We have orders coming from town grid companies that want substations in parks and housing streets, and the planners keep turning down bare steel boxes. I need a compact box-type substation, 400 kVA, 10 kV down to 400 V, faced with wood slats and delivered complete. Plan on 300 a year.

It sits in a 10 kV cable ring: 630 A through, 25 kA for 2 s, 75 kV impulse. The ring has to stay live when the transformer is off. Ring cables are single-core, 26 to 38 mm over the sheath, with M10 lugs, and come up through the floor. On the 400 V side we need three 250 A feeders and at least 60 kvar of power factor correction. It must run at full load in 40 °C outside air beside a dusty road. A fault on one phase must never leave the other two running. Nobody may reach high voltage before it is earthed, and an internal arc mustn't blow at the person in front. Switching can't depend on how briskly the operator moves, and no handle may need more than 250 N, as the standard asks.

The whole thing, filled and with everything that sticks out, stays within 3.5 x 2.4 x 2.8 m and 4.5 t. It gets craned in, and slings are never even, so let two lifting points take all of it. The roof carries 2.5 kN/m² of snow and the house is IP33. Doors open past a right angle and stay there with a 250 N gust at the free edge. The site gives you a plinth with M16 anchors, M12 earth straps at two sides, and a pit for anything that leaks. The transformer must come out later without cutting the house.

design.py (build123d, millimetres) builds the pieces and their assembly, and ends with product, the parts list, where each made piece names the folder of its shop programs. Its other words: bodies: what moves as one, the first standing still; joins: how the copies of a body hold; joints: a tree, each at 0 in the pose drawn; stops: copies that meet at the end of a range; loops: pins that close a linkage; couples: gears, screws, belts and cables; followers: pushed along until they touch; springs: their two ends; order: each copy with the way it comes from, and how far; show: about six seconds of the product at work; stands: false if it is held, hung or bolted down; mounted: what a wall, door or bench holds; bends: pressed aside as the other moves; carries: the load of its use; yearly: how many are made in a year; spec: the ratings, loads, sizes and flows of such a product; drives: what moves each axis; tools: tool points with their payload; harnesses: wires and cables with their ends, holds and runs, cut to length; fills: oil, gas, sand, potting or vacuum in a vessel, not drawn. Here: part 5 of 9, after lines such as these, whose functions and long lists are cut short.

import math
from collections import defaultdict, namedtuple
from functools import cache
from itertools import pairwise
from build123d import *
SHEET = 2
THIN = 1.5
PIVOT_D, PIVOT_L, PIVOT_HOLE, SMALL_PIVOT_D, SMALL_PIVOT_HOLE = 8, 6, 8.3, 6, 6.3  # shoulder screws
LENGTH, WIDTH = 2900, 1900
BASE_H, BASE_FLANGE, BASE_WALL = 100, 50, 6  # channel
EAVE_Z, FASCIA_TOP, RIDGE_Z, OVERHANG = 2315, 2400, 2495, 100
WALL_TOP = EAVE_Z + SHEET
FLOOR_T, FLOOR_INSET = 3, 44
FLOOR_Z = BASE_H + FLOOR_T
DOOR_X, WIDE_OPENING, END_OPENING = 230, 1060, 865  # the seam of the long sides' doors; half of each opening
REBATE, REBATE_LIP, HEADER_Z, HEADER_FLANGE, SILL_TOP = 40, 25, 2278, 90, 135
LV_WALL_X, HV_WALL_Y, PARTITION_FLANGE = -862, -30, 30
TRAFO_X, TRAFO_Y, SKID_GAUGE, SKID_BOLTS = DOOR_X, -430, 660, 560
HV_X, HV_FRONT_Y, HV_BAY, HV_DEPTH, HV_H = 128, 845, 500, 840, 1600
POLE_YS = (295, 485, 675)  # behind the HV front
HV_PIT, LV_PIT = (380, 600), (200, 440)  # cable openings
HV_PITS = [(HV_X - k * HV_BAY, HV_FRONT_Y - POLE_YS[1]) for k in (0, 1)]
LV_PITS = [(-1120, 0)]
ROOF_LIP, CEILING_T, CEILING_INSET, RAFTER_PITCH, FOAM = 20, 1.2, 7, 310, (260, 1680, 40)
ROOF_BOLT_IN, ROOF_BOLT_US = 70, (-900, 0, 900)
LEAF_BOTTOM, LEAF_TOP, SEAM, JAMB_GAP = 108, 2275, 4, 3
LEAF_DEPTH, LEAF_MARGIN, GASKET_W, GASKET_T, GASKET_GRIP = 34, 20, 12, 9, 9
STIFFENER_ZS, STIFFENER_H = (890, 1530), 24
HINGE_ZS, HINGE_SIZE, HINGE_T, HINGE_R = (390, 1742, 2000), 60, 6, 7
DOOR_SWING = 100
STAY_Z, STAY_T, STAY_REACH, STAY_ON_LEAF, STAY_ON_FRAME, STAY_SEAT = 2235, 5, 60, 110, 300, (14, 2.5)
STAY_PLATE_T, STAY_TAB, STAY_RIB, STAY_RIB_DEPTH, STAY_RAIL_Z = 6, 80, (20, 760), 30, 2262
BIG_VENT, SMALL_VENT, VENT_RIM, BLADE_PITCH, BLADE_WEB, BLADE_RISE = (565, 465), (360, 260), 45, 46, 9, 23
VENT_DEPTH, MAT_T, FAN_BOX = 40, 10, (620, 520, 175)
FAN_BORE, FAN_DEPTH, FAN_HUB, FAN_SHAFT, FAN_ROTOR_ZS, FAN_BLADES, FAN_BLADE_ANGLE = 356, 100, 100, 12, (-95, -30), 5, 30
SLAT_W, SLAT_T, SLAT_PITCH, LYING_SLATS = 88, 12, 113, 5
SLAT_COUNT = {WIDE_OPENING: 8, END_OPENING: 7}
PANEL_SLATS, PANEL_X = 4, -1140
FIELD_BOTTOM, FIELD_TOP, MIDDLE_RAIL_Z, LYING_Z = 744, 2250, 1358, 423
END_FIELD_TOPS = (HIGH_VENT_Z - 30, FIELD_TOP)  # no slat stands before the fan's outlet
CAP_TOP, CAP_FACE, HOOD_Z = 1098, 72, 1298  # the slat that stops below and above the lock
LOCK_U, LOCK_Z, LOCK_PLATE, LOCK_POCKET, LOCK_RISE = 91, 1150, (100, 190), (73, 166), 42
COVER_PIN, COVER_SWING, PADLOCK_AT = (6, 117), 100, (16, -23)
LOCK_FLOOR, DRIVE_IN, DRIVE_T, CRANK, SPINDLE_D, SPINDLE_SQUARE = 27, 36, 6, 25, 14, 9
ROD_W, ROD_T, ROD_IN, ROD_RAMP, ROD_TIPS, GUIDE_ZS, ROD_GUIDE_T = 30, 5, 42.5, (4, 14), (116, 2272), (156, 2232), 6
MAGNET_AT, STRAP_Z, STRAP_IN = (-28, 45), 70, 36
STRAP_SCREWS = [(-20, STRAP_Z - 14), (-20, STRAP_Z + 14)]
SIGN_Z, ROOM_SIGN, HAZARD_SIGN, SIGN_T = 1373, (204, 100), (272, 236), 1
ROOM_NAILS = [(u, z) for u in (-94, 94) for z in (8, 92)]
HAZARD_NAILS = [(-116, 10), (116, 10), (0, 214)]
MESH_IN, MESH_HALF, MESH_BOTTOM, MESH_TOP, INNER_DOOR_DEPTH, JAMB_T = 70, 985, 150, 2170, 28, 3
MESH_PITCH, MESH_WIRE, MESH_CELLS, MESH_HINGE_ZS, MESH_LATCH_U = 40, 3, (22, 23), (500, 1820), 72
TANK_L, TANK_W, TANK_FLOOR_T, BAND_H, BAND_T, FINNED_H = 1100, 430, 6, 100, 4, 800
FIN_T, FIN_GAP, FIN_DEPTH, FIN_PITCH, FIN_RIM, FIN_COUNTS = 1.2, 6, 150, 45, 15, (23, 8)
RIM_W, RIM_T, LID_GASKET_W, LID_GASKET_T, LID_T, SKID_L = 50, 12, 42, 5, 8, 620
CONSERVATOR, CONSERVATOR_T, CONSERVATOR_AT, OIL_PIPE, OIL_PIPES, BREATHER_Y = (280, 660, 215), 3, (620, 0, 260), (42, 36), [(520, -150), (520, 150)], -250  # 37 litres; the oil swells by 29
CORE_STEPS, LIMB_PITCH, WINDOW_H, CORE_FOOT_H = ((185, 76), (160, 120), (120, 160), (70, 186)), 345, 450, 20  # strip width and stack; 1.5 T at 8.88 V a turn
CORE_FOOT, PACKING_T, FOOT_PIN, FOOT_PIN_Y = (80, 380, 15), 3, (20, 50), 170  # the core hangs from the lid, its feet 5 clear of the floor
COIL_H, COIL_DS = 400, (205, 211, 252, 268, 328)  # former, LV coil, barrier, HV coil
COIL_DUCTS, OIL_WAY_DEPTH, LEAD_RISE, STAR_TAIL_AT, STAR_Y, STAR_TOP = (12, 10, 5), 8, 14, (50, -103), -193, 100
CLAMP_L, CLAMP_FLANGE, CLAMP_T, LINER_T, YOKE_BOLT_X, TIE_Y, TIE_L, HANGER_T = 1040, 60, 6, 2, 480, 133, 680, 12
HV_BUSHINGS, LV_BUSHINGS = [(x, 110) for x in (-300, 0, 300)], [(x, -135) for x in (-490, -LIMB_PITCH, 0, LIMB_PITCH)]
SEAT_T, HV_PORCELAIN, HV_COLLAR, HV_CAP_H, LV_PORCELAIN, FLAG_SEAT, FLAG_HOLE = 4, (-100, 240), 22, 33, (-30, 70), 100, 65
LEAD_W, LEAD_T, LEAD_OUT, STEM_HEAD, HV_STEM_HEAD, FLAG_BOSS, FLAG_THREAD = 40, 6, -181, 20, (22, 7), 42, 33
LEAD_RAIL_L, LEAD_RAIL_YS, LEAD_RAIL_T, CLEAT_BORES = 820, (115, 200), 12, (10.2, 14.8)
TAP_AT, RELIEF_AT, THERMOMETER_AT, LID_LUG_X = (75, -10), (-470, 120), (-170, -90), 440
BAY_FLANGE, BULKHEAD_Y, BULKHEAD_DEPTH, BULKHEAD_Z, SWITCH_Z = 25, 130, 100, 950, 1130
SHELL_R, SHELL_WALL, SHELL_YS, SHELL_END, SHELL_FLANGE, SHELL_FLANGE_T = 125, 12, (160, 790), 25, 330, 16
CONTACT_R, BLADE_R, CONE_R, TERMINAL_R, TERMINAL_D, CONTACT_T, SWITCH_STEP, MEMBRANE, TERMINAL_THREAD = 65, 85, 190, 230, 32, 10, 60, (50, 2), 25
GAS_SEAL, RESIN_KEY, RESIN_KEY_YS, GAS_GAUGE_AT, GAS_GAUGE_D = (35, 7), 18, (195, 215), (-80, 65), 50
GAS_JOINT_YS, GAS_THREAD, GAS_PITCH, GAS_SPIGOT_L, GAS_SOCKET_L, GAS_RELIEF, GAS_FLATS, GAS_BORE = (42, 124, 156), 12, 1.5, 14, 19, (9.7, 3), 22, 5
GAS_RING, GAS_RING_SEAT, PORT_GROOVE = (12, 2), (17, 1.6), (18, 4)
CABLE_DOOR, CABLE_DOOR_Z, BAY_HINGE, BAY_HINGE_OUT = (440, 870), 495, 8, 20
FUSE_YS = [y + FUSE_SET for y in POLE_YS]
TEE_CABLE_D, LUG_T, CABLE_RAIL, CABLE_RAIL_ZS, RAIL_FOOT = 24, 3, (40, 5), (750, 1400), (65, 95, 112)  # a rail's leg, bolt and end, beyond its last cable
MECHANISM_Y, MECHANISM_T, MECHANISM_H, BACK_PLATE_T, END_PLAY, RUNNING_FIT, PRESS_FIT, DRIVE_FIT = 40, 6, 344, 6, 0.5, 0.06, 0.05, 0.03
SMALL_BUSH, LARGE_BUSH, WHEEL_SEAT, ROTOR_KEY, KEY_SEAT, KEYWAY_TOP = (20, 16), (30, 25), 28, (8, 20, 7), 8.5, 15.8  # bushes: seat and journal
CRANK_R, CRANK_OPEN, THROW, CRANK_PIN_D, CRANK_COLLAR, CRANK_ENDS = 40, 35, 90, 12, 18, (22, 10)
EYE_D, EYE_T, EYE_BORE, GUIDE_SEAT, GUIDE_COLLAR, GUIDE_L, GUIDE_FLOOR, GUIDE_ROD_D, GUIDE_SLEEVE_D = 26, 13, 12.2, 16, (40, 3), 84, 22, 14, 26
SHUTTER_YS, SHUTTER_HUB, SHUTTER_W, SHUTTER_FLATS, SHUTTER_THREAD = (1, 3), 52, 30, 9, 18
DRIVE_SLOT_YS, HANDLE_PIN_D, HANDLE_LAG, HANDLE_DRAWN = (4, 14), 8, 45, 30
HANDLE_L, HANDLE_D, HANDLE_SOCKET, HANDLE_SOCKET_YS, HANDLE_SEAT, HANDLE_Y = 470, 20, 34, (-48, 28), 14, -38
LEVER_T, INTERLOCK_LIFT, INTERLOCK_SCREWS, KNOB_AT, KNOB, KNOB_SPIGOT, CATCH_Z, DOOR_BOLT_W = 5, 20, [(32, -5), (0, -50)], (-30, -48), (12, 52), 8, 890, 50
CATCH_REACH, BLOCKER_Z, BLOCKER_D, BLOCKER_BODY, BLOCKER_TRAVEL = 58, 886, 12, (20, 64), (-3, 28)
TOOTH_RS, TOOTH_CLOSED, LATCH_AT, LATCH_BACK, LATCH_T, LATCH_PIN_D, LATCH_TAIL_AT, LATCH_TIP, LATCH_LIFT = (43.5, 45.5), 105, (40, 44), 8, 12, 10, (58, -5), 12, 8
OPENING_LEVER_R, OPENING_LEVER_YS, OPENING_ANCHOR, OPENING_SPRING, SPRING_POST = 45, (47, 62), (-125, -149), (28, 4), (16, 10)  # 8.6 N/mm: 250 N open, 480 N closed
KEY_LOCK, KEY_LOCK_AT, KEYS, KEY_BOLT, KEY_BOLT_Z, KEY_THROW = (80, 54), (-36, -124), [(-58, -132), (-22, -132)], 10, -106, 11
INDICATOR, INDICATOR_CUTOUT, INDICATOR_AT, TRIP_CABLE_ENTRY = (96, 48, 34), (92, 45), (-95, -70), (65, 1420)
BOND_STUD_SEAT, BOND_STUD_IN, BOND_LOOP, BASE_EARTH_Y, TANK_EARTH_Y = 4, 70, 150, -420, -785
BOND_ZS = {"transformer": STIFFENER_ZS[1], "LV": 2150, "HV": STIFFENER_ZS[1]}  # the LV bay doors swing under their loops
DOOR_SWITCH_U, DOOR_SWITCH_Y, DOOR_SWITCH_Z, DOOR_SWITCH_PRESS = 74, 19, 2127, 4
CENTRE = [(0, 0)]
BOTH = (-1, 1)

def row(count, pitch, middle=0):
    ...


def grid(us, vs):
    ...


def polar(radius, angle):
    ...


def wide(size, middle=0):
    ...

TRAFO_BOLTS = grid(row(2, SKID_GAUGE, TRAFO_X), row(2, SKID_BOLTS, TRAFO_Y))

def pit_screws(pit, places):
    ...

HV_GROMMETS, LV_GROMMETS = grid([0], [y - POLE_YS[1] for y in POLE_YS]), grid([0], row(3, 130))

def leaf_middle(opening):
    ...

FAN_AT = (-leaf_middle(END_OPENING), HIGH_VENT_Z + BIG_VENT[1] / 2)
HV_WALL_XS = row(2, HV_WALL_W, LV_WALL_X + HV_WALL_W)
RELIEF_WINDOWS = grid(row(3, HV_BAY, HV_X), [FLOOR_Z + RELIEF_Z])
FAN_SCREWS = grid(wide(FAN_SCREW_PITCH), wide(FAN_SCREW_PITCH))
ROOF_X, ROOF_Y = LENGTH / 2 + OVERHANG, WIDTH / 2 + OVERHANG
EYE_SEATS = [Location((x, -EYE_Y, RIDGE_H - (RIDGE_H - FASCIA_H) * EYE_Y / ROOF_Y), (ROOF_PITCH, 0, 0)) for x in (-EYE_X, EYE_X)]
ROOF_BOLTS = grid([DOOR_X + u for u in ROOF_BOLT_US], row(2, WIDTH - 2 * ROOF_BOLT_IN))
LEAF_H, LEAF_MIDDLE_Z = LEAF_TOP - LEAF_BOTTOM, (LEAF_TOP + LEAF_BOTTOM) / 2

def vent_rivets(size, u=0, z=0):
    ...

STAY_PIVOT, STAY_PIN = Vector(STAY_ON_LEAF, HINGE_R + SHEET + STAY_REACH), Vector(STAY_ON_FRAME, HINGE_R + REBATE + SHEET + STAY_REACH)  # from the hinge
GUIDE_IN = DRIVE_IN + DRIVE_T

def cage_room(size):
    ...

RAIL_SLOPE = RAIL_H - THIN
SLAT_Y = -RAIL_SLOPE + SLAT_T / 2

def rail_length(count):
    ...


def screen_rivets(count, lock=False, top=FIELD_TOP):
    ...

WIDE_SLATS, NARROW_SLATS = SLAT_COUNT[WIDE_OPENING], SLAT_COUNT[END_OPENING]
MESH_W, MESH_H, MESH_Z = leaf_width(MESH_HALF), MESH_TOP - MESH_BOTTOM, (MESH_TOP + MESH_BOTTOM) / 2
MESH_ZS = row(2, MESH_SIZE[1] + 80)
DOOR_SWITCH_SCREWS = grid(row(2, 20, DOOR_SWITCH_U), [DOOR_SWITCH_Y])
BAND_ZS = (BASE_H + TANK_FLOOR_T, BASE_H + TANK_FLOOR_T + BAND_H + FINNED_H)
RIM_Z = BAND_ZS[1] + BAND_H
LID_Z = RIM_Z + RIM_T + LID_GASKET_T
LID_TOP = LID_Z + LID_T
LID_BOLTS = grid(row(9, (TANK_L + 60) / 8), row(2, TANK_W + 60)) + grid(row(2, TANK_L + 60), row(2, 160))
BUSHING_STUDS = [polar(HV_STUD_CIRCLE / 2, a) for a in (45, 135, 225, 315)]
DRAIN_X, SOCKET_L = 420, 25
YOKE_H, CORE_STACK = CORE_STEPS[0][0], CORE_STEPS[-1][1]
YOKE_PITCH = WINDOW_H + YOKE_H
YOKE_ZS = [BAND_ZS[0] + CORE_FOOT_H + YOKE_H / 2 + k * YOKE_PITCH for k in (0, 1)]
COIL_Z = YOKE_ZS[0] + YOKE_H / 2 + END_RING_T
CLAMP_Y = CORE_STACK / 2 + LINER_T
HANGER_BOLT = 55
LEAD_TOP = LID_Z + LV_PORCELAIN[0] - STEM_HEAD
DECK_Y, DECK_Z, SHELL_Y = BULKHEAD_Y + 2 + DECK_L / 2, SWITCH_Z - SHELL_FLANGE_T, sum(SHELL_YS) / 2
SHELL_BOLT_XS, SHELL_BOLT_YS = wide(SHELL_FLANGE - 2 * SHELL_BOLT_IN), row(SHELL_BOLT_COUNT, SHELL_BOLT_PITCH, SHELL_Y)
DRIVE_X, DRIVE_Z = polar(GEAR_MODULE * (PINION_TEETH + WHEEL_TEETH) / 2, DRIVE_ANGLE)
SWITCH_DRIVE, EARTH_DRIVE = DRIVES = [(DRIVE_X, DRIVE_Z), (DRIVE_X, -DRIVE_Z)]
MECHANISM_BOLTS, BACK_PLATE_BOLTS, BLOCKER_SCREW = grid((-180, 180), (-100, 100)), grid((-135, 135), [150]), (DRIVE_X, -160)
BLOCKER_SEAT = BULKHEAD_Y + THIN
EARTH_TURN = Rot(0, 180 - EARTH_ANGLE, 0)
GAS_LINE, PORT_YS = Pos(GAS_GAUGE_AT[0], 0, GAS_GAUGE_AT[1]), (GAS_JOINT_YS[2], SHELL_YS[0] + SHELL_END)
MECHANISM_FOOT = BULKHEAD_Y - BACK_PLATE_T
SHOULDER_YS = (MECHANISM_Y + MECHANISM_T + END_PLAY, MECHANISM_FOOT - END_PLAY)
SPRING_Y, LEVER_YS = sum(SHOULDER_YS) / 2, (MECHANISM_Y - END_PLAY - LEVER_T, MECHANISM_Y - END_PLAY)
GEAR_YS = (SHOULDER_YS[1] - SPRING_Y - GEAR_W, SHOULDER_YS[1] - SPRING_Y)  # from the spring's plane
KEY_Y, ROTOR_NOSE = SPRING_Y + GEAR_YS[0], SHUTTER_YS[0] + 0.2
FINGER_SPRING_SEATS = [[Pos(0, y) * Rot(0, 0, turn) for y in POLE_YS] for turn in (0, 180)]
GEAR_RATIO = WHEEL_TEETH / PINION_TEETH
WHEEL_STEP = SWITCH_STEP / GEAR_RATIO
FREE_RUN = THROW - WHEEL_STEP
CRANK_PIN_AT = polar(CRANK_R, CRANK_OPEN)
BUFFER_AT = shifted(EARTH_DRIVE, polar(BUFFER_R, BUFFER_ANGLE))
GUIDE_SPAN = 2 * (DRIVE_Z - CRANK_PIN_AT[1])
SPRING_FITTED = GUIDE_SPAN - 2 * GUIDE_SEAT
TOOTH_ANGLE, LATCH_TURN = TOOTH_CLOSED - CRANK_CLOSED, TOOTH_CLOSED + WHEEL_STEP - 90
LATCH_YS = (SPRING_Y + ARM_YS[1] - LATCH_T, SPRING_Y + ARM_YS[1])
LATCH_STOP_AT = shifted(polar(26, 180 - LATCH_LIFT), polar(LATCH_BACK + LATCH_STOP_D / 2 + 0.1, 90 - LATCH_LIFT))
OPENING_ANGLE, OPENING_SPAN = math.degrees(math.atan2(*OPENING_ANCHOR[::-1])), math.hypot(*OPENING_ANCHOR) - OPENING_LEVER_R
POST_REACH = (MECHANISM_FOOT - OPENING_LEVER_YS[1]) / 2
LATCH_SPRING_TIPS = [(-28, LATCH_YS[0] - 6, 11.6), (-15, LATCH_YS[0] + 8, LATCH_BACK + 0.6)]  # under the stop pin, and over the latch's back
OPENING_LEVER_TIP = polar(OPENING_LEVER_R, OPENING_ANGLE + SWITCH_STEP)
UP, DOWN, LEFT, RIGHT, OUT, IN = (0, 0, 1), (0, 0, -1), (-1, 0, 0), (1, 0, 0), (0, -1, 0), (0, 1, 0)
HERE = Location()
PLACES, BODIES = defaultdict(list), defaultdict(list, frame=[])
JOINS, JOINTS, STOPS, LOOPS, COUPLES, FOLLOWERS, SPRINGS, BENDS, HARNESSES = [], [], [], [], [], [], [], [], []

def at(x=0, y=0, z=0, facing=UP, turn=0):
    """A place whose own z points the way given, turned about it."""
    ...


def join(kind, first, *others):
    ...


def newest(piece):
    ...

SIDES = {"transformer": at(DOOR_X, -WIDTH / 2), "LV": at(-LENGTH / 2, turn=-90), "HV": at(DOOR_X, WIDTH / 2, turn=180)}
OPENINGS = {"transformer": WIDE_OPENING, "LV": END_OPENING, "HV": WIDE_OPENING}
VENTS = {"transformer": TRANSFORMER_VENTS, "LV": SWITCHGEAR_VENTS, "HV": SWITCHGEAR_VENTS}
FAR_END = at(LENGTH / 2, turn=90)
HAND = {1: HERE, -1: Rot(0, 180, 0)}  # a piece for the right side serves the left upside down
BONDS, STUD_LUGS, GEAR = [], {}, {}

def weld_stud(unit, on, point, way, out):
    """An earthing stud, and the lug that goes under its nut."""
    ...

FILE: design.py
JAMBS = {"transformer": ("Front corner wall-1", "Front post-1"), "LV": ("Rear corner wall-1", "Front corner wall-1"), "HV": ("Rear post-1", "Rear corner wall-1")}


def fit_walls(station):
    x, y = LENGTH / 2, WIDTH / 2
    station.put("Front corner wall", at(-x, -y), weld=["Long channel-1", "End channel-1"])
    station.put("Rear corner wall", at(-x, y), weld=["Long channel-2", "End channel-1"])
    station.put("Front post", at(x, -y), weld=["Long channel-1", "End channel-2"])
    station.put("Rear post", at(x, y, turn=180), weld=["Long channel-2", "End channel-2"])
    end = station.moved(FAR_END)
    wall = end.put("End wall", HERE, OUT, weld=["Front post-1", "Rear post-1", "End channel-2"])
    end.put("Fan box", at(FAN_AT[0], SHEET + FAN_BOX[2], FAN_AT[1], turn=180), IN, weld=wall)
    first = station.put("LV partition", at(LV_WALL_X, turn=90), UP, WALL_TOP, weld=["Cross channel-1", *JAMBS["LV"]])
    second = station.put("HV partition", at(HV_WALL_XS[0], HV_WALL_Y), UP, WALL_TOP, weld=["Spine channel-1", first])
    third = station.put("HV cable partition", at(HV_WALL_XS[1], HV_WALL_Y), UP, WALL_TOP, weld=["Spine channel-1", second, wall])
    for (x, z), sheet in zip(RELIEF_WINDOWS, (second, second, third)):
        station.put("Relief duct", at(x, HV_WALL_Y, z), IN, weld=sheet)
    for (room, place), size, under in zip(SIDES.items(), ("Long", "End", "Long"), ("Long channel-1", "End channel-1", "Long channel-2")):
        side = station.moved(place)
        side.put(f"{size} sill", at(z=BASE_H), OUT, weld=under)
        beam = side.put(f"{size} header", at(z=HEADER_Z), UP, 100, weld=JAMBS[room])
        side.put(f"{size} stay rail", at(0, REBATE + SHEET, STAY_Z + PIVOT_L), IN, weld=beam)
    front = station.moved(SIDES["transformer"])
    for side, jamb in zip(BOTH, JAMBS["transformer"]):
        front.put("Mesh jamb", at(z=MESH_Z) * HAND[side], IN, 50, weld=jamb)
    tie = front.put("Mullion tie", at(0, HEADER_FLANGE + 13, WALL_TOP - SHEET - 4), IN, weld="Long header-1")
    mullion = front.put("Mullion", at(0, MESH_IN + INNER_DOOR_DEPTH, FLOOR_Z), LEFT, 150, weld=[tie, "Transformer floor-1"])
    front.put("Switch shelf", [at(0, MESH_IN, DOOR_SWITCH_Z - 2) * HAND[side] for side in BOTH], IN, weld=mullion)


def weld_cable_rails(station):
    station.put("Cable rail", [at(LENGTH / 2 - SHEET, HV_FRONT_Y - FUSE_YS[1], z) for z in CABLE_RAIL_ZS], LEFT, weld="End wall-1")


def fit_gland_plates(station):
    for piece, pit, pits, grommets in (("HV gland plate", HV_PIT, HV_PITS, HV_GROMMETS), ("LV gland plate", LV_PIT, LV_PITS, LV_GROMMETS)):
        for x, y in pits:
            opening = station.moved(at(x, y, FLOOR_Z))
            plate = opening.put(piece)
            opening.screws("Screw M6x8", [(u, v, FLOOR_T) for u, v in pit_screws(pit, CENTRE)], UP)
            opening.screws("Cable grommet", [(u, v, FLOOR_T) for u, v in grommets], UP, snap=plate)


def fit_roof(station):
    roof = station.aside("roof", at(z=EAVE_Z))
    top = SHEET + CEILING_T
    near = roof.put("Ceiling", at(z=top - CEILING_T / 2))
    far = roof.put("Ceiling", at(z=top - CEILING_T / 2, facing=DOWN), IN, weld=near)
    roof.put("Rafter", [at(x - 10) for x in row(9, RAFTER_PITCH)], weld=[near, far])
    for side, sheet in zip(BOTH, (near, far)):
        roof.screws("Roof nut plate", [(x, y, top) for x, y in ROOF_BOLTS if y * side > 0], UP, weld=sheet)
    gables = [roof.put("Gable", at(side * ROOF_X, turn=90 + 90 * side), (side, 0, 0), weld=[near, far]) for side in BOTH]
    roof.put("Roof foam", [at(x, 0, top) for x in row(10, RAFTER_PITCH)], glue=[near, far])
    for side, sheet in zip(BOTH, (near, far)):
        slope = roof.aside(f"{'front' if side < 0 else 'rear'} slope", at(turn=90 + 90 * side))
        skin = slope.put("Roof skin", weld=gables + [sheet])
        slope.put("Eye plate", [seat * at(z=-SHEET, facing=DOWN) for seat in EYE_SEATS], [(0, 0, -20), (0, 60, 0), (0, 0, -100)], weld=skin)
        for seat, turn in zip(EYE_SEATS, (90, 0)[::-side]):
            slope.moved(seat).put("Eye bolt", at(turn=turn), UP, 150)
        roof.fit(slope, (0, side, 0), ROOF_Y + 20)
    join("weld", "Roof skin-1", "Roof skin-2")
    station.fit(roof)
    for room in ("transformer", "HV"):  # reached from inside, before the vents are in
        drop = WALL_TOP - 40 - VENTS[room][-1][1] - 130
        for u in ROOF_BOLT_US:
            way = [(0, 0, -30), (0, -11, 0), (math.copysign(leaf_middle(WIDE_OPENING), u - 1) - u, 0, 0), (0, 0, -drop), (0, -300, 0)]
            station.moved(SIDES[room]).put("Bolt M10x16", at(u, ROOF_BOLT_IN, WALL_TOP - SHEET, DOWN), way)


def fit_vent(wall, skin, name, size, u, z, insert=None):
    vent, kind = wall.aside(name, at(u, 0, z)), "Large" if size == BIG_VENT else "Small"
    louvre = vent.put(f"{kind} vent louvre")
    cage = vent.put(f"{kind} vent cage", at(0, VENT_DEPTH, turn=180), IN, weld=louvre)
    vent.put(insert or f"{kind} filter mat", at(0, VENT_DEPTH - THIN - MAT_T / 2, -cage_room(size)[1] / 2), UP, size[1], rests=cage)
    wall.fit(vent, OUT, 80)
    wall.rivets("Rivet", [(a, -THIN, b) for a, b in vent_rivets(size, u, z)], OUT, louvre, skin)

def fit_screen(wall, skin, name, count, lock=False, head=FIELD_TOP):
    """The rails and slats of one leaf or panel: two fields, each laid up on the bench and riveted on."""
    kind, us = {WIDE_SLATS: "Wide", NARROW_SLATS: "Narrow", PANEL_SLATS: "Panel"}[count], row(count, SLAT_PITCH)
    upper, lower = wall.aside(name + " upright slats"), wall.aside(name + " lying slats", at(z=LYING_Z) * Rot(0, 90, 0))
    rail = upper.put(f"{kind} {'lock' if lock else 'middle'} rail", at(z=MIDDLE_RAIL_Z))
    if lock:
        upper.put("Slat hood", at(us[0], 0, HOOD_Z), DOWN, weld=rail)
        upper.put("Slat above lock", at(us[0], SLAT_Y, (HOOD_Z + FIELD_TOP) / 2), UP, 150)
    upper.put("Upright slat" if head == FIELD_TOP else "Slat below fan", [at(u, SLAT_Y, (FIELD_BOTTOM + head) / 2) for u in us[lock:]], UP, 700)
    bottom = upper.put(f"{kind} end rail", at(z=FIELD_BOTTOM), DOWN, 100)
    top = upper.put(f"{kind} end rail", at(z=head) * HAND[-1], UP, 100)
    if lock:
        upper.put("Slat below lock", at(us[0], SLAT_Y, (FIELD_BOTTOM + CAP_TOP) / 2), [(0, 0, 60), (0, -60, 0)])
        upper.put("Slat cap", at(us[0], 0, CAP_TOP) * HAND[-1], [(0, 0, 130), (0, -60, 0)])
    first = lower.put("Side rail", at(z=-rail_length(count) / 2))
    lower.put(f"{kind} lying slat", [at(u, SLAT_Y) for u in row(LYING_SLATS, SLAT_PITCH)], UP, 100)
    second = lower.put("Side rail", at(z=rail_length(count) / 2) * HAND[-1], UP, 100)
    wall.fit(upper, OUT, 60)
    wall.fit(lower, OUT, 60)
    rails = 2 * [bottom, rail, top] + 2 * [first] + 2 * [second] + 2 * [newest("Slat cap")]
    wall.rivets("Rivet", [(u, -THIN, z) for u, z in screen_rivets(count, lock, head)], OUT, rails, skin)


def fit_hinge(unit, place, fixed_body, moving_body, way=OUT):
    halves = [unit.copy("Hinge frame half", place, fixed_body), unit.copy("Hinge door half", place, moving_body)]
    unit.step(halves, way, 40)
    return halves


def fit_lock(door, room, skin):
    name, lock = f"{room} lock", door.moved(at(LOCK_U, 0, LOCK_Z))
    door.put("Rod guide", [at(LOCK_U, 0, z) for z in GUIDE_ZS], IN, weld=skin)
    case, spindle = lock.aside(name + " case"), lock.moved(body=name)
    box = case.put("Lock box")
    staple = case.put("Padlock staple", HERE, OUT, weld=box)
    case.put("Cover magnet", at(MAGNET_AT[0], 4, MAGNET_AT[1], OUT), OUT, glue=box)
    lever = case.moved(body=name).put("Lock lever", HERE, OUT)
    cover = case.moved(body=name + " cover").put("Lock cover", HERE, OUT)
    case.put("Cover pin", at(-40, *COVER_PIN, RIGHT), RIGHT, 100, press=box)
    lock.fit(case, OUT, 60)
    lock.put("Lock strap", at(z=STRAP_Z), IN)
    lock.screws("Bolt M6x8", [(u, STRAP_IN + SHEET, z) for u, z in STRAP_SCREWS], IN)
    spindle.put("Drive plate", at(0, DRIVE_IN), IN)
    lock.joint(name + " cover", "hinge", (0, *COVER_PIN), LEFT, (0, COVER_SWING), [(cover, box)], holds_by="hand")
    lock.joint(name, "hinge", (0, LOCK_FLOOR + 5, 0), IN, (0, 90), [(lever, staple), (lever, box)], after={name + " cover": COVER_SWING})
    spindle.screws("Screw M6x12", [(0, GUIDE_IN, 0)], IN)


def fit_lock_rods(door, room):
    lock = door.moved(at(LOCK_U, 0, LOCK_Z))
    spindle = lock.moved(body=f"{room} lock")
    for side, end, guide in zip(BOTH, ("lower", "upper"), GUIDE_ZS):
        rod = f"{room} {end} rod"
        lock.moved(body=rod).put(f"{end.title()} lock rod", at(0, ROD_IN, side * CRANK) * HAND[side], [(0, 6, 0), (-250, 0, 0), (0, 0, -side * 40), (0, -200, 0)])
        for unit, z in ((spindle, side * CRANK), (lock, guide - LOCK_Z)):
            unit.put("Shoulder screw", at(0, GUIDE_IN, z, IN), [(0, 12.5, 0), (-250, 0, 0), (0, -200, 0)])
        spindle.joint(rod, "hinge", (0, ROD_IN + ROD_T / 2, side * CRANK), IN)
        LOOPS.append({"between": [rod, door.body], "type": "slot", "at": door.point(LOCK_U, ROD_IN + ROD_T / 2, guide), "axis": door.way(IN), "along": UP})


def fit_doors(station, room):
    wall, opening = station.moved(SIDES[room]), OPENINGS[room]
    kind, title = "Wide" if opening == WIDE_OPENING else "Narrow", room[0].upper() + room[1:]
    unlocked = {f"{room} lock cover": COVER_SWING, f"{room} lock": 90}
    for side, hand, jamb in zip((1, -1), ("right", "left"), JAMBS[room][::-1]):
        name, locked, axis = f"{room} {hand} door", side > 0, side * (opening - JAMB_GAP / 2)
        door = wall.aside(name, body=name)
        face = door.moved(at(side * leaf_middle(opening)))
        skin = face.put(f"{title} {'lock leaf' if locked else 'leaf'}")
        _, stiffener = face.put(f"{kind} stiffener", [at(0, SHEET, z) for z in STIFFENER_ZS], IN, weld=skin)
        seat, y = (stiffener, SHEET + STIFFENER_H + THIN) if BOND_ZS[room] in STIFFENER_ZS else (skin, SHEET)
        lug = weld_stud(door, seat, (axis - side * BOND_STUD_IN, y, BOND_ZS[room]), IN, DOWN)
        BONDS.append((name, STUD_LUGS[room, side], lug, (0, 0, -BOND_LOOP)))
        pivot, pin = ((axis - side * p.X, p.Y - HINGE_R) for p in (STAY_PIVOT, STAY_PIN))
        door.put("Stay rib", at(pivot[0], SHEET, STAY_Z - STAY_PLATE_T / 2) * HAND[side], IN, weld=skin)
        for z in HINGE_ZS:
            halves = fit_hinge(door, at(axis, -HINGE_R, z) * HAND[side], "frame", name)
            JOINS.extend([[halves[0], jamb, "weld"], [halves[1], skin, "weld"]])
        if locked:
            fit_lock(door, room, skin)
        else:
            door.put("Meeting strip", HERE, IN, weld=skin)
        gasket = face.put(f"{kind} {'ring' if locked else 'open'} gasket", at(0, LEAF_DEPTH, LEAF_MIDDLE_Z), IN, glue=skin)
        if locked:
            wall.fit(door, OUT, 200)
        else:  # its meeting strip hooks in behind the other leaf
            wall.fit(door, [(-30, 0, 0), (0, -200, 0)], turn={"at": wall.point(SEAM / 2, REBATE + SHEET, 0), "axis": UP, "angle": 4})
        slot = Vector(pin) - Vector(pivot)
        stay = wall.moved(body=name + " stay").put("Wind stay", at(*pivot, STAY_Z + 0.5, turn=math.degrees(math.atan2(slot.Y, slot.X))), IN)
        wall.moved(body=name).put("Shoulder screw", at(*pivot, STAY_Z), [(0, 0, 20), (0, 100, 0), (0, 0, 300)])
        peg = wall.put("Shoulder screw", at(*pin, STAY_Z + PIVOT_L, DOWN), [(0, 0, -20), (0, 100, 0), (0, 0, 300)])
        if locked:
            fit_lock_rods(wall.moved(body=name), room)
        wall.joint(name, "hinge", (axis, -HINGE_R, HINGE_ZS[1]), (0, 0, side), (0, DOOR_SWING), [(gasket, jamb), (stay, peg)], after=unlocked if locked else {**unlocked, f"{room} right door": DOOR_SWING})
        door.joint(name + " stay", "hinge", (*pivot, STAY_Z + 3), UP)
        LOOPS.append({"between": [name + " stay", "frame"], "type": "slot", "at": wall.point(*pin, STAY_Z + 3), "axis": UP, "along": wall.way(slot.normalized())})


def weld_jamb_studs(station):
    for room, opening in OPENINGS.items():
        wall = station.moved(SIDES[room])
        for side, jamb in zip(BOTH, JAMBS[room]):
            if room == "transformer":
                seat = f"Mesh jamb-{(3 + side) // 2}", (side * (MESH_HALF + 40), MESH_IN, BOND_ZS[room]), OUT
            else:
                seat = jamb, (side * (opening - 16), REBATE + SHEET, BOND_ZS[room]), IN
            STUD_LUGS[room, side] = weld_stud(wall, *seat, (-side * (room != "transformer"), 0, -1))


def fit_cam_lock(door, name, place, way=IN, kind="Cam lock", **words):
    barrel = door.put(f"{kind} barrel", place, OUT, 150)
    door.put(f"{kind} nut", place, way, 100)
    plug = door.moved(body=name).put(f"{kind} plug", place, way, 100)
    door.moved(place).joint(name, "hinge", (0, 0, -10), UP, (0, 90), holds_by=[barrel, plug], **words)


def fit_mesh_doors(station):
    wall, keys_out = station.moved(SIDES["transformer"] * at(0, MESH_IN)), {**unbarred("tee"), "key interlock": KEY_THROW}
    for k, (side, hand) in enumerate(zip(BOTH, ("left", "right")), 1):
        name, axis = f"{hand} mesh door", side * (MESH_HALF - JAMB_GAP / 2)
        door = wall.aside(name, at(z=MESH_Z) * HAND[side], name)
        frame = door.put("Mesh door", at(leaf_middle(MESH_HALF)))
        door.put("Wire mesh", [at(leaf_middle(MESH_HALF), SHEET + MESH_WIRE / 2, z) for z in MESH_ZS], IN, weld=frame)
        lug = weld_stud(door, frame, (MESH_HALF - BOND_STUD_IN - INNER_DOOR_DEPTH, SHEET, 25 * side), IN, (0, 0, -side))
        wall.fit(door, OUT, 200)
        fit_cam_lock(wall.moved(body=name), f"{hand} mesh latch", at(side * MESH_LATCH_U, 0, MESH_Z, OUT, 90 + 90 * side), [(0, 60, 0), (side * 80, 0, 0), (0, 0, MESH_H)], "Guard lock", after=keys_out)
        for z in MESH_HINGE_ZS:
            fixed, moving = fit_hinge(wall, at(axis, -HINGE_R, z) * HAND[side], "frame", name)
            JOINS.extend([[fixed, f"Mesh jamb-{k}", "weld"], [moving, frame, "weld"]])
        BONDS.append((name, weld_stud(wall, f"Mesh jamb-{k}", (side * (MESH_HALF + 20), JAMB_T, MESH_Z), IN, (-side, 0, -1)), lug, (0, INNER_DOOR_DEPTH + 20, -BOND_LOOP)))
        wall.joint(name, "hinge", (axis, -HINGE_R, MESH_HINGE_ZS[1]), (0, 0, side), (0, 90), [(frame, "Mullion-1")], after={**keys_out, **opened("transformer"), f"{hand} mesh latch": 90})


def fit_door_switches(station):
    shelf = station.moved(SIDES["transformer"] * at(0, MESH_IN, DOOR_SWITCH_Z))
    for k, (side, hand) in enumerate(zip(BOTH, ("left", "right")), 1):
        name, switch = f"{hand} door switch", shelf.moved(at(side * DOOR_SWITCH_U, DOOR_SWITCH_Y))
        parts = [switch.copy("Door switch"), switch.copy("Door switch plunger", at(0, DOOR_SWITCH_PRESS), name)]
        switch.step(parts, IN, 100)
        switch.joint(name, "slide", (0, -8, 12.5), OUT, (DOOR_SWITCH_PRESS - 6, DOOR_SWITCH_PRESS))
        FOLLOWERS.append({"joint": name, "between": [parts[1], f"Mesh door-{k}"], "toward": 1})
    shelf.screws("Screw M4x35", [(side * x, y, 30) for side in BOTH for x, y in DOOR_SWITCH_SCREWS], UP)


def opened(room):
    return {f"{room} lock cover": COVER_SWING, f"{room} lock": 90, f"{room} right door": DOOR_SWING, f"{room} left door": DOOR_SWING}


def fit_fan(station):
    fan = station.moved(FAR_END * at(FAN_AT[0], SHEET + FAN_BOX[2], FAN_AT[1], IN))
    case, impeller = fan.copy("Fan case"), fan.copy("Fan impeller", body="fan")
    fan.step([case, impeller], UP, FAN_DEPTH + 20)
    fan.screws("Cover screw", [(x, y, THIN) for x, y in FAN_SCREWS], UP)
    fan.joint("fan", "hinge", (0, 0, FAN_ROTOR_ZS[1] / 2), DOWN)


def fit_cladding(station):
    end = station.moved(FAR_END)
    fit_vent(end, "End wall-1", "fan vent", BIG_VENT, *FAN_AT, "Insect screen")
    for side, face, head in zip(BOTH, ("front", "rear"), END_FIELD_TOPS):
        fit_screen(station.moved(at(PANEL_X, side * WIDTH / 2, turn=90 + 90 * side)), f"{face.title()} corner wall-1", f"{face} panel", PANEL_SLATS)
        fit_screen(end.moved(at(side * leaf_middle(END_OPENING))), "End wall-1", f"{face} end field", NARROW_SLATS, head=head)
    for (room, opening), (side, hand) in grid(OPENINGS.items(), list(zip(BOTH, ("left", "right")))):
        name, locked, count = f"{room} {hand} door", side > 0, SLAT_COUNT[opening]
        face, skin = station.moved(SIDES[room] * at(side * leaf_middle(opening)), name), BODIES[name][0]
        for size, z in VENTS[room]:
            fit_vent(face, skin, f"{name} vent {z}", size, 0, z + size[1] / 2)
        fit_screen(face, skin, name, count, locked)
        sign = face.moved(at(side * SLAT_PITCH / 2 * (1 - count % 2), -RAIL_SLOPE, SIGN_Z))
        sign.put("Hazard sign" if locked else "Room sign", HERE, OUT)
        sign.screws("Sign nail", [(u, -SIGN_T, z) for u, z in (HAZARD_NAILS if locked else ROOM_NAILS)], OUT)


def build_tank(trafo):
    skids = trafo.put("Skid", [at(x) for x in row(2, SKID_GAUGE, BASE_FLANGE / 2)])
    bottom = trafo.put("Tank floor", at(z=BASE_H), weld=skids)
    trafo.put("Foot pin", [at(side * LIMB_PITCH, side * FOOT_PIN_Y, BAND_ZS[0]) for side in BOTH], weld=bottom)
    lower = [trafo.put("Drain band", at(z=BAND_ZS[0]), weld=bottom)]
    lower.append(trafo.put("Tank band", at(z=BAND_ZS[0], turn=180), weld=[bottom, *lower]))
    z = BAND_ZS[0] + BAND_H
    long = [trafo.put("Long finned wall", at(turn=turn) * at(-TANK_L / 2 - FIN_T, TANK_W / 2, z), weld=band) for turn, band in zip((180, 0), lower)]
    short = trafo.put("Short finned wall", [at(turn=turn) * at(-TANK_W / 2, TANK_L / 2, z) for turn in (90, 270)], UP, FINNED_H + 20, weld=lower + long)
    upper = [trafo.put("Tank band", at(z=BAND_ZS[1], turn=turn), weld=[wall, *short]) for turn, wall in zip((0, 180), long)]
    join("weld", *upper)
    rim = trafo.put("Tank rim", at(z=RIM_Z), weld=upper)
    trafo.put("Gasket stop", [at(z=RIM_Z + RIM_T, turn=turn) for turn in (0, 180)], weld=rim)
    y = -TANK_W / 2 - BAND_T
    trafo.screws("Drain socket", [(DRAIN_X, y, BAND_ZS[0] + 30)], OUT, weld=lower[0])
    trafo.screws("Earth boss", [(-DRAIN_X, y, BAND_ZS[0] + 40)], OUT, weld=lower[0])
    trafo.screws("Drain valve", [(DRAIN_X, y - SOCKET_L, BAND_ZS[0] + 30)], OUT)


def build_lid(active):
    lid = active.aside("tank lid", at(z=LID_TOP))
    plate = lid.put("Tank lid", at(z=-LID_T))
    lid.put("Lid lug", [at(x) for x in (-LID_LUG_X, LID_LUG_X)], weld=plate)
    lid.put("Core hanger", [at(x, 0, YOKE_ZS[1] + HANGER_BOLT - LID_TOP) for x in (-YOKE_BOLT_X, YOKE_BOLT_X)], DOWN, weld=plate)
    lid.put("Bushing stud", [at(x + u, y + v) for x, y in HV_BUSHINGS for u, v in BUSHING_STUDS], weld=plate)
    pipes, vessel = lid.put("Conservator pipe", [at(x, y) for x, y in OIL_PIPES], weld=plate), lid.moved(at(*CONSERVATOR_AT))
    trough = vessel.put("Conservator trough", weld=pipes)
    hood = vessel.put("Conservator hood", HERE, UP, CONSERVATOR[2] + 20, weld=trough)
    ports = [vessel.moved(place) for place in (at(0, -CONSERVATOR[1] / 2, CONSERVATOR[2] / 2, OUT), at(0, BREATHER_Y, CONSERVATOR[2]))]
    for port, wall in zip(ports, (trough, hood)):
        port.put("Drain socket", weld=wall)
    lid.put("HV bushing gasket", [at(x, y) for x, y in HV_BUSHINGS])
    for k, (x, y) in enumerate(HV_BUSHINGS, 1):
        bushing = lid.aside(f"HV bushing {k}", at(x, y, SEAT_T))
        bushing.put("HV porcelain")
        bushing.put("HV stem", HERE, DOWN, 420)
        for piece in ("HV stem seal", "HV bushing cap"):
            bushing.put(piece, at(z=HV_PORCELAIN[1]), UP, 80)
        bushing.put("HV bushing clamp", at(z=HV_COLLAR), OUT, 150)
        lid.fit(bushing, UP, 140)
    for side in BOTH:
        places = [at(x + u, y + v, SEAT_T + HV_COLLAR + 6) for x, y in HV_BUSHINGS for u, v in BUSHING_STUDS if v * side > 0]
        lid.put("Nut M10", places, [(0, 0, 20), (0, side * 80, 0)])
    seats = [at(x, y, SEAT_T) for x, y in LV_BUSHINGS]
    lid.put("LV bushing gasket", [seat * at(z=-SEAT_T) for seat in seats])
    lid.put("LV porcelain", seats)
    lid.put("LV inner porcelain", [seat * at(z=LV_PORCELAIN[0] - LID_T - SEAT_T) for seat in seats], DOWN)
    lid.put("LV stem", seats, DOWN, 200)
    for piece in ("LV stem seal", "LV bushing cap"):
        lid.put(piece, [seat * at(z=LV_PORCELAIN[1]) for seat in seats], UP, 80)
    lid.put("LV flag", [seat * at(z=FLAG_SEAT) for seat in seats])
    body, knob = lid.copy("Tap switch", at(*TAP_AT, -LID_T)), lid.copy("Tap knob", at(*TAP_AT, -LID_T), "tap switch")
    lid.step([body, knob], DOWN, 90)
    lid.put("Tap switch nut", at(*TAP_AT), UP, 80)
    lid.joint("tap switch", "hinge", (*TAP_AT, 0), UP, (-60, 60), holds_by=[body, knob])
    for port, piece in zip(ports, ("Oil gauge", "Breather")):
        port.put(piece, at(z=SOCKET_L))
    lid.put("Relief valve", at(*RELIEF_AT))
    lid.put("Oil thermometer", at(*THERMOMETER_AT), UP, 150)
    return lid


def build_active_part(trafo):
    active, limbs = trafo.aside("core and coils"), row(3, LIMB_PITCH)

    def clamp_yoke(yoke, z):  # yoke, liners and clamps are varnished together
        for side in BOTH:
            way = [(0, side * TANK_W, 0)] if z == YOKE_ZS[0] else [(0, side * 5, 0), (CLAMP_L, 0, 0)]  # the upper ones slide in behind the leads
            liner = active.put("Yoke liner", at(0, side * (CLAMP_Y - LINER_T / 2), z - YOKE_H / 2), way, glue=yoke)
            clamp = active.aside(f"clamp on {liner}")
            beam = clamp.put("Yoke clamp", at(0, side * CLAMP_Y, z, turn=90 - 90 * side), glue=liner)
            if side < 0 and z == YOKE_ZS[0]:
                for x in limbs[::2]:
                    foot = clamp.put("Core foot", at(x, 0, z - YOKE_H / 2), DOWN, weld=beam)
                    clamp.put("Foot pad", at(x, 0, z - YOKE_H / 2 - PACKING_T), RIGHT, 120, glue=foot)
            active.fit(clamp, way)
        active.screws("Bolt M16x220", [(x, -CLAMP_Y - CLAMP_T, z) for x in (-YOKE_BOLT_X, YOKE_BOLT_X)], OUT, 240)
        active.screws("Lock nut M16", [(x, CLAMP_Y + CLAMP_T, z) for x in (-YOKE_BOLT_X, YOKE_BOLT_X)], IN)

    lower = active.put("Yoke", at(z=YOKE_ZS[0]) * HAND[-1])
    legs = active.put("Outer limb", [at(side * LIMB_PITCH, 0, YOKE_ZS[0], turn=90 - 90 * side) for side in BOTH], UP, YOKE_H + 20, glue=lower)
    middle = active.put("Middle limb", at(z=YOKE_ZS[0]), UP, YOKE_H, glue=lower)
    clamp_yoke(lower, YOKE_ZS[0])
    rings, tails = active.put("Coil end ring", [at(x, 0, COIL_Z) * HAND[-1] for x in limbs], UP, YOKE_PITCH + 20), []
    for k, x in enumerate(limbs, 1):
        phase = active.aside(f"phase {k}", at(x, 0, COIL_Z))
        layer = phase.put("LV coil")
        phase.put("LV lead", at(z=COIL_H), weld=layer)
        tails.append(phase.put("Star tail", at(z=COIL_H), weld=layer))
        phase.put("Coil former", HERE, DOWN, COIL_H + 20, glue=layer)
        for piece in ("Coil barrier", "HV coil"):
            layer = phase.put(piece, HERE, DOWN, COIL_H + 20, glue=layer)
        active.fit(phase, UP, YOKE_PITCH)
        active.put("Limb wedge", [at(x, y, COIL_Z) for y in wide(CORE_STACK + PACKING_T)], UP, YOKE_PITCH, glue=(legs[0], middle, legs[1])[k - 1])
    rings = rings + active.put("Coil end ring", [at(x, 0, COIL_Z + COIL_H) for x in limbs], UP, YOKE_H + 20)
    for k in range(len(limbs)):
        join("glue", f"HV coil-{k + 1}", *rings[k::len(limbs)])
    clamp_yoke(active.put("Yoke", at(z=YOKE_ZS[1]), UP, YOKE_H + 20, glue=[*legs, middle]), YOKE_ZS[1])
    top, bottom = YOKE_ZS[1] + YOKE_H / 2, YOKE_ZS[0] + YOKE_H / 2 - CLAMP_T
    active.put("Lead cleat", at(z=top), IN, 100)
    active.put("Lead rail", at(z=bottom - LEAD_RAIL_T), IN, 100)
    ties = [(x, side * TIE_Y, LEAD_RAIL_T * (side > 0)) for x, side in grid(row(2, LIMB_PITCH), BOTH)]
    active.screws("Tie bolt", [(x, y, top + rail) for x, y, rail in ties], UP, TIE_L + 20)
    active.screws("Lock nut M12", [(x, y, bottom - rail) for x, y, rail in ties], DOWN)
    star = active.put("Star bar", at(0, STAR_Y - LEAD_T, COIL_Z + COIL_H + STAR_TOP - LEAD_W / 2), OUT, 120, weld=tails)
    active.put("Neutral lead", at(LV_BUSHINGS[0][0], 0, COIL_Z + COIL_H), LEFT, 120, weld=star)
    active.fit(build_lid(active))
    for i, j in grid(BOTH, BOTH):
        active.put("Bolt M12x20", at(i * YOKE_BOLT_X, j * (CLAMP_Y + CLAMP_T), YOKE_ZS[1] + HANGER_BOLT, (0, j, 0)), [(0, j * 35, 0), (i * 200, 0, 0)])
    active.screws("Bolt M10x20", [(x, y, LEAD_TOP - LEAD_T) for x, y in LV_BUSHINGS], DOWN)
    wire_coils(active)
    return active


def fit_transformer(station):
    trafo = station.aside("transformer", at(TRAFO_X, TRAFO_Y, FLOOR_Z))
    build_tank(trafo)
    trafo.put("Lid gasket", at(z=RIM_Z + RIM_T))
    trafo.fit(build_active_part(trafo), UP, LID_Z)
    trafo.screws("Bolt M10x25", [(x, y, LID_TOP) for x, y in LID_BOLTS if x < TANK_L / 2], UP)
    trafo.put("Bolt M10x25", [at(x, y, LID_TOP) for x, y in LID_BOLTS if x > TANK_L / 2], [(0, 0, 40), (CONSERVATOR[0], 0, 0)])
    station.fit(trafo, UP, WALL_TOP)
    for x, y in TRAFO_BOLTS[::-1]:  # over the kerb and under the tank
        station.put("Bolt M16x30", at(x, y, FLOOR_Z + BASE_WALL), [(0, 0, 70), (-80, 0, 0), (0, TRAFO_Y - SKID_L / 2 - 30 - y, 0), (0, 0, 90), (0, -400, 0)])


HV_GEAR = at(HV_X, HV_FRONT_Y, FLOOR_Z, turn=180)
HV_WAYS = dict(zip(("tee", "ring A", "ring B"), row(3, HV_BAY)))
OPEN = Rot(0, SWITCH_STEP, 0)  # the switches leave the works open
SENSORS = defaultdict(list)


def hang_bay_door(bay, door, skin, front, size, z, after):
    """An overlay door, hinged on the left."""
    x = -size[0] / 2 - BAY_HINGE
    for level in row(2, size[1] - 200, z):
        place = at(x, -BAY_HINGE_OUT, level)
        halves = [bay.copy("Bay hinge pin half", place), bay.copy("Bay hinge door half", place, door.body)]
        bay.step(halves, OUT, 60)
        JOINS.extend([[halves[0], front, "weld"], [halves[1], skin, "weld"]])
    bay.joint(door.body, "hinge", (x, -BAY_HINGE_OUT, level), DOWN, (0, 90), [(skin, front), (skin, halves[0])], after=after)


def cast_round(unit, piece, inserts, *laid):
    """The inserts are laid in the mould, and the resin is cast round them."""
    names = [unit.copy(*insert) for insert in inserts]
    unit.step(names, UP, 60)
    return unit.put(piece, HERE, UP, 400, overmould=[*laid, *names])


def fit_gas_fitting(unit, piece, shoulder):
    line = unit.moved(GAS_LINE)
    line.screws("Gas ring", [(0, shoulder + GAS_RING_SEAT[1] / 2, 0)], OUT, shoulder + 20)
    line.put(piece, HERE, OUT, shoulder + 20)


def build_switch(bay, way):
    deck = bay.aside(f"{way} switch deck")
    deck.put("HV deck", at(z=DECK_Z, facing=IN))
    shaft, poles = at(z=SWITCH_Z), [at(0, y) for y in POLE_YS]
    lower, rotor, upper = deck.aside(f"{way} lower shell", shaft), deck.aside(f"{way} rotor", shaft * OPEN, f"{way} rotor"), deck.aside(f"{way} upper shell", shaft)
    terminal = "Lower terminal" if way == "tee" else "Ring terminal"
    under = cast_round(lower, "Lower switch shell", grid([terminal], poles))
    knives = rotor.put("Switch knife", poles)
    leaves = [leaf for seats, side in zip(FINGER_SPRING_SEATS, (IN, OUT)) for leaf in rotor.put("Finger spring", seats, side)]
    cast_round(rotor, "Switch rotor", [("Rotor shaft", HERE)], *knives, *leaves)
    gland = rotor.aside(f"{way} shaft gland", at(0, SHELL_YS[0], facing=IN), "frame")
    bush = gland.put("Shaft bush", glue=under)
    gland.put("Gas seal", at(z=SHELL_END - GAS_SEAL[1]), press=bush)
    rotor.fit(gland, OUT, 180)
    spine = upper.put("Earth contact", EARTH_TURN)
    upper.moved(EARTH_TURN).put("Earth blade", poles, RIGHT, braze=spine)
    join("glue", cast_round(upper, "Upper switch shell", [*grid(["Upper terminal"], poles), ("Gas port", GAS_LINE)], spine), under, bush)
    for part in (lower, rotor, upper):
        deck.fit(part)
    for x in SHELL_BOLT_XS:
        deck.put("Shell nut bar", at(x, 0, DECK_Z - THIN), DOWN)
        deck.put("Flange bolt M8x45", [at(x, y, SWITCH_Z + SHELL_FLANGE_T) for y in SHELL_BOLT_YS], [(0, 0, 50), (x, 0, 0)])
    fit_gas_fitting(deck.moved(shaft), "Gas valve", GAS_JOINT_YS[2])
    return deck


def build_crank(pair, name, side, guide):
    """The upper crank is the lower one's mirror image."""
    crank, (x, z) = pair.aside(name + " crank", at(DRIVE_X, 0, side * DRIVE_Z), name), CRANK_PIN_AT
    turn, eye = Rot(0, side * CRANK_OPEN, 0), at(x, SPRING_Y, -side * z)
    arm = crank.put("Tee crank arm" if name == "tee switch" else "Crank arm", at(0, SPRING_Y) * turn)
    shaft = crank.put("Operating shaft", Rot(0, -side * THROW, 0), OUT, 150, weld=arm)
    if name == "tee earth switch":
        crank.put("Upper earthing lever", HERE, OUT, 80, weld=shaft)
    crank.moved(body=name + " guide").put(guide, eye * HAND[-side], OUT, 120)
    pin = crank.put("Crank pin", eye, OUT, 80, press=arm)
    if name == "tee switch":
        return crank, pin, fit_latched_wheel(crank, arm)
    return crank, pin, crank.moved(body=name + " wheel").put("Slotted wheel", at(0, SPRING_Y + sum(GEAR_YS) / 2, 0, (0, 0, -side)), IN)


def fit_latched_wheel(crank, arm):
    gear = crank.aside("latched wheel", body="tee switch wheel")
    wheel, pivot = gear.put("Tee wheel", at(0, SPRING_Y + sum(GEAR_YS) / 2)), gear.moved(Rot(0, -LATCH_TURN, 0) * at(LATCH_AT[0], 0, LATCH_AT[1]))
    stop, = pivot.screws("Latch stop", [(LATCH_STOP_AT[0], SHOULDER_YS[1] - 1, LATCH_STOP_AT[1])], OUT, press=wheel)
    latch = pivot.moved(body="trip latch").put("Trip latch", HERE, OUT)
    spring = pivot.put("Latch spring", HERE, OUT)
    pivot.put("Latch pin", HERE, OUT, press=wheel)
    crank.fit(gear, IN, 60)
    pivot.joint("trip latch", "hinge", (0, sum(LATCH_YS) / 2, 0), IN, (0, LATCH_LIFT), [(latch, arm), (latch, stop)])
    SPRINGS.append({"copy": spring, "from": [gear.body, pivot.point(*LATCH_SPRING_TIPS[0])], "to": ["trip latch", pivot.point(*LATCH_SPRING_TIPS[1])]})
    return wheel


def fit_cranks(fixed, way, pinion):
    """Both go into their bushes as one, from a jig."""
    pair, x, seats = fixed.aside(f"{way} cranks"), DRIVE_X + CRANK_PIN_AT[0], []
    for side, name, guide in zip(BOTH, (f"{way} earth switch", f"{way} switch"), ("Damper rod", "Damper body")):
        crank, pin, wheel = build_crank(pair, name, side, guide)
        pair.fit(crank, UP, GUIDE_SPAN)
        if side < 0:
            spring = pair.put("Drive spring", at(x, SPRING_Y, -SPRING_FITTED / 2), UP, GUIDE_L)
        hub, others = (DRIVE_X, SPRING_Y + sum(GEAR_YS) / 2, side * DRIVE_Z), {joint: 0 for joint in earthed(way) if joint != name}
        run = FREE_RUN
        if name == "tee switch":  # tripped, the wheel runs back by its step
            run, others["trip latch"] = THROW, LATCH_LIFT
        fixed.joint(name + " wheel", "hinge", hub, OUT)
        fixed.moved(body=name + " wheel").joint(name, "hinge", hub, (0, side, 0), (0, run), 2 * [(pin, wheel)], after=others)
        COUPLES.append({"follows": name + " wheel", "drive": f"{way} rotor", "ratio": 1 / GEAR_RATIO, "between": [wheel, pinion]})
        seats.append([name + " guide", fixed.point(x, SPRING_Y, side * SPRING_FITTED / 2)])
    (rod, _), (sleeve, _) = seats
    fixed.moved(body=f"{way} earth switch").joint(rod, "hinge", (x, SPRING_Y, -GUIDE_SPAN / 2), IN)
    fixed.moved(body=rod).joint(sleeve, "slide", (x, SPRING_Y, 0), DOWN)
    LOOPS.append({"between": [sleeve, f"{way} switch"], "at": fixed.point(x, SPRING_Y, GUIDE_SPAN / 2), "axis": fixed.way(IN)})
    SPRINGS.append({"copy": spring, "from": seats[0], "to": seats[1]})
    fixed.fit(pair, OUT, 150)


def fit_opening_spring(fixed, rotor, shaft):
    lever = rotor.put("Opening lever", HERE, OUT, 80)
    rotor.put("Handle pin", at(1 - HANDLE_SOCKET / 2, sum(OPENING_LEVER_YS) / 2, 0, RIGHT), [(-50, 0, 0), (0, -100, 0)], press=[lever, shaft])
    rotor.put("Spring post", at(OPENING_LEVER_TIP[0], OPENING_LEVER_YS[1], OPENING_LEVER_TIP[1], IN), [(0, 6.5, 0), (0, 0, -40), (0, -150, 0)])
    fixed.screws("Spring post", [(OPENING_ANCHOR[0], MECHANISM_FOOT, OPENING_ANCHOR[1])], OUT)
    x, z = polar(OPENING_LEVER_R, OPENING_ANGLE)
    line = fixed.moved(at(x, MECHANISM_FOOT - POST_REACH, z) * Rot(0, 90 - OPENING_ANGLE, 0))
    SPRINGS.append({"copy": line.put("Opening spring", HERE, OUT, 120), "from": [rotor.body, line.point(0, 0, 0)], "to": ["frame", line.point(0, 0, OPENING_SPAN)]})


def fit_back_plate(fixed, way):
    plate = fixed.put("Mechanism back plate", HERE, OUT, 150)
    fixed.put("Bolt M6x8", [at(x, BLOCKER_SEAT, z, IN) for x, z in BACK_PLATE_BOLTS], [(0, 20, 0), (0, 0, HV_H - SWITCH_Z)])
    blocker, behind = fixed.moved(at(DRIVE_X, 0, BLOCKER_Z - SWITCH_Z)), [(0, 15, 0), (0, 0, -100), (0, -300, 0)]
    blocker.put("Blocker bracket", HERE, behind)
    fixed.put("Screw M6x12", at(DRIVE_X, BLOCKER_SEAT + LEVER_T, BLOCKER_SCREW[1], IN), [behind[0], (-40, 0, 0), *behind[1:]])
    blocker.step([blocker.copy("Blocker body"), blocker.copy("Blocker pin", body=f"{way} blocker")], OUT, 150)
    blocker.joint(f"{way} blocker", "slide", (0, BLOCKER_BODY[1] + 10, 0), OUT, BLOCKER_TRAVEL)
    return plate

def fit_mechanism(bay, way, k):
    fixed, shaft = bay.moved(at(z=SWITCH_Z)), f"Rotor shaft-{k}"
    rotor, freed = fixed.moved(OPEN, f"{way} rotor"), {f"{way} switch": WHEEL_STEP, f"{way} earth switch": WHEEL_STEP}
    fit_gas_fitting(fixed, "Gauge pipe", GAS_JOINT_YS[1])
    fit_gas_fitting(fixed, "Gas gauge", GAS_JOINT_YS[0])
    plate = fit_back_plate(fixed, way)
    fixed.put("Small plate bush", [at(x, MECHANISM_FOOT, z, IN) for x, z in DRIVES], OUT, press=plate)
    buffer = fixed.put("Wheel buffer", at(BUFFER_AT[0], BULKHEAD_Y, BUFFER_AT[1], OUT), OUT, press=plate)
    rotor.put("Rotor key", at(0, KEY_Y, KEY_SEAT), [(0, 0, 30), (0, -150, 0)], press=shaft)
    pinion = rotor.put("Switch pinion", at(0, SPRING_Y), OUT, 150, press=shaft)
    if way == "tee":
        fit_opening_spring(fixed, rotor, shaft)
    fit_cranks(fixed, way, pinion)
    front = fixed.aside(f"{way} mechanism front")
    frame = front.put("Mechanism frame")
    front.put("Large plate bush", [at(x, MECHANISM_Y, z, IN) for x, z in DRIVES], OUT, press=frame)
    front.screws("Live-line indicator", [(INDICATOR_AT[0], MECHANISM_Y, INDICATOR_AT[1])], OUT, snap=frame)
    if way == "tee":
        fit_earthing_rod(bay)
        fit_trip_rocker(front)
        fit_crank_pawl(front)
        fit_key_interlock(front)
        freed.update({**opened("HV"), "switch handle": HANDLE_DRAWN})
    fixed.fit(front, OUT, 150)
    fixed.screws("Bolt M6x16", [(x, MECHANISM_FOOT - MECHANISM_T, z) for x, z in MECHANISM_BOLTS], OUT, 150)
    fit_interlock(fixed.moved(at(DRIVE_X, 0, -DRIVE_Z)), way)
    rotor.put("Position shutter", HERE, OUT)
    rotor.screws("Screw M6x12", [(0, SHUTTER_YS[0], 0)], OUT)
    fixed.joint(rotor.body, "hinge", (0, SHELL_YS[0] + 10, 0), IN, (-SWITCH_STEP, SWITCH_STEP), 2 * [(BODIES[f"{way} earth switch wheel"][0], buffer)], after=freed)


def cranks(way, switch, earth, rotor=0):
    """A crank's angle counts from its wheel, so the one that stays at rest falls behind by the wheel's step."""
    return {f"{way} switch": switch, f"{way} earth switch": earth, f"{way} rotor": rotor}


def earthed(way):
    return cranks(way, WHEEL_STEP, FREE_RUN, SWITCH_STEP)


def unbarred(way):
    return {**earthed(way), f"{way} interlock": INTERLOCK_LIFT}


def fit_interlock(crank, way):
    slide = crank.moved(body=f"{way} interlock")
    bar = slide.put("Interlock bar", HERE, OUT)
    slide.screws("Slide knob", [(KNOB_AT[0], LEVER_YS[0], KNOB_AT[1])], OUT, weld=bar)
    screws = crank.screws("Shoulder screw", [(x, MECHANISM_Y, z) for x, z in INTERLOCK_SCREWS], OUT, 60)
    crank.joint(f"{way} interlock", "slide", (0, sum(LEVER_YS) / 2, INTERLOCK_SCREWS[1][1]), UP, (0, INTERLOCK_LIFT), grid([bar], screws), after=earthed(way), holds_by="hand")
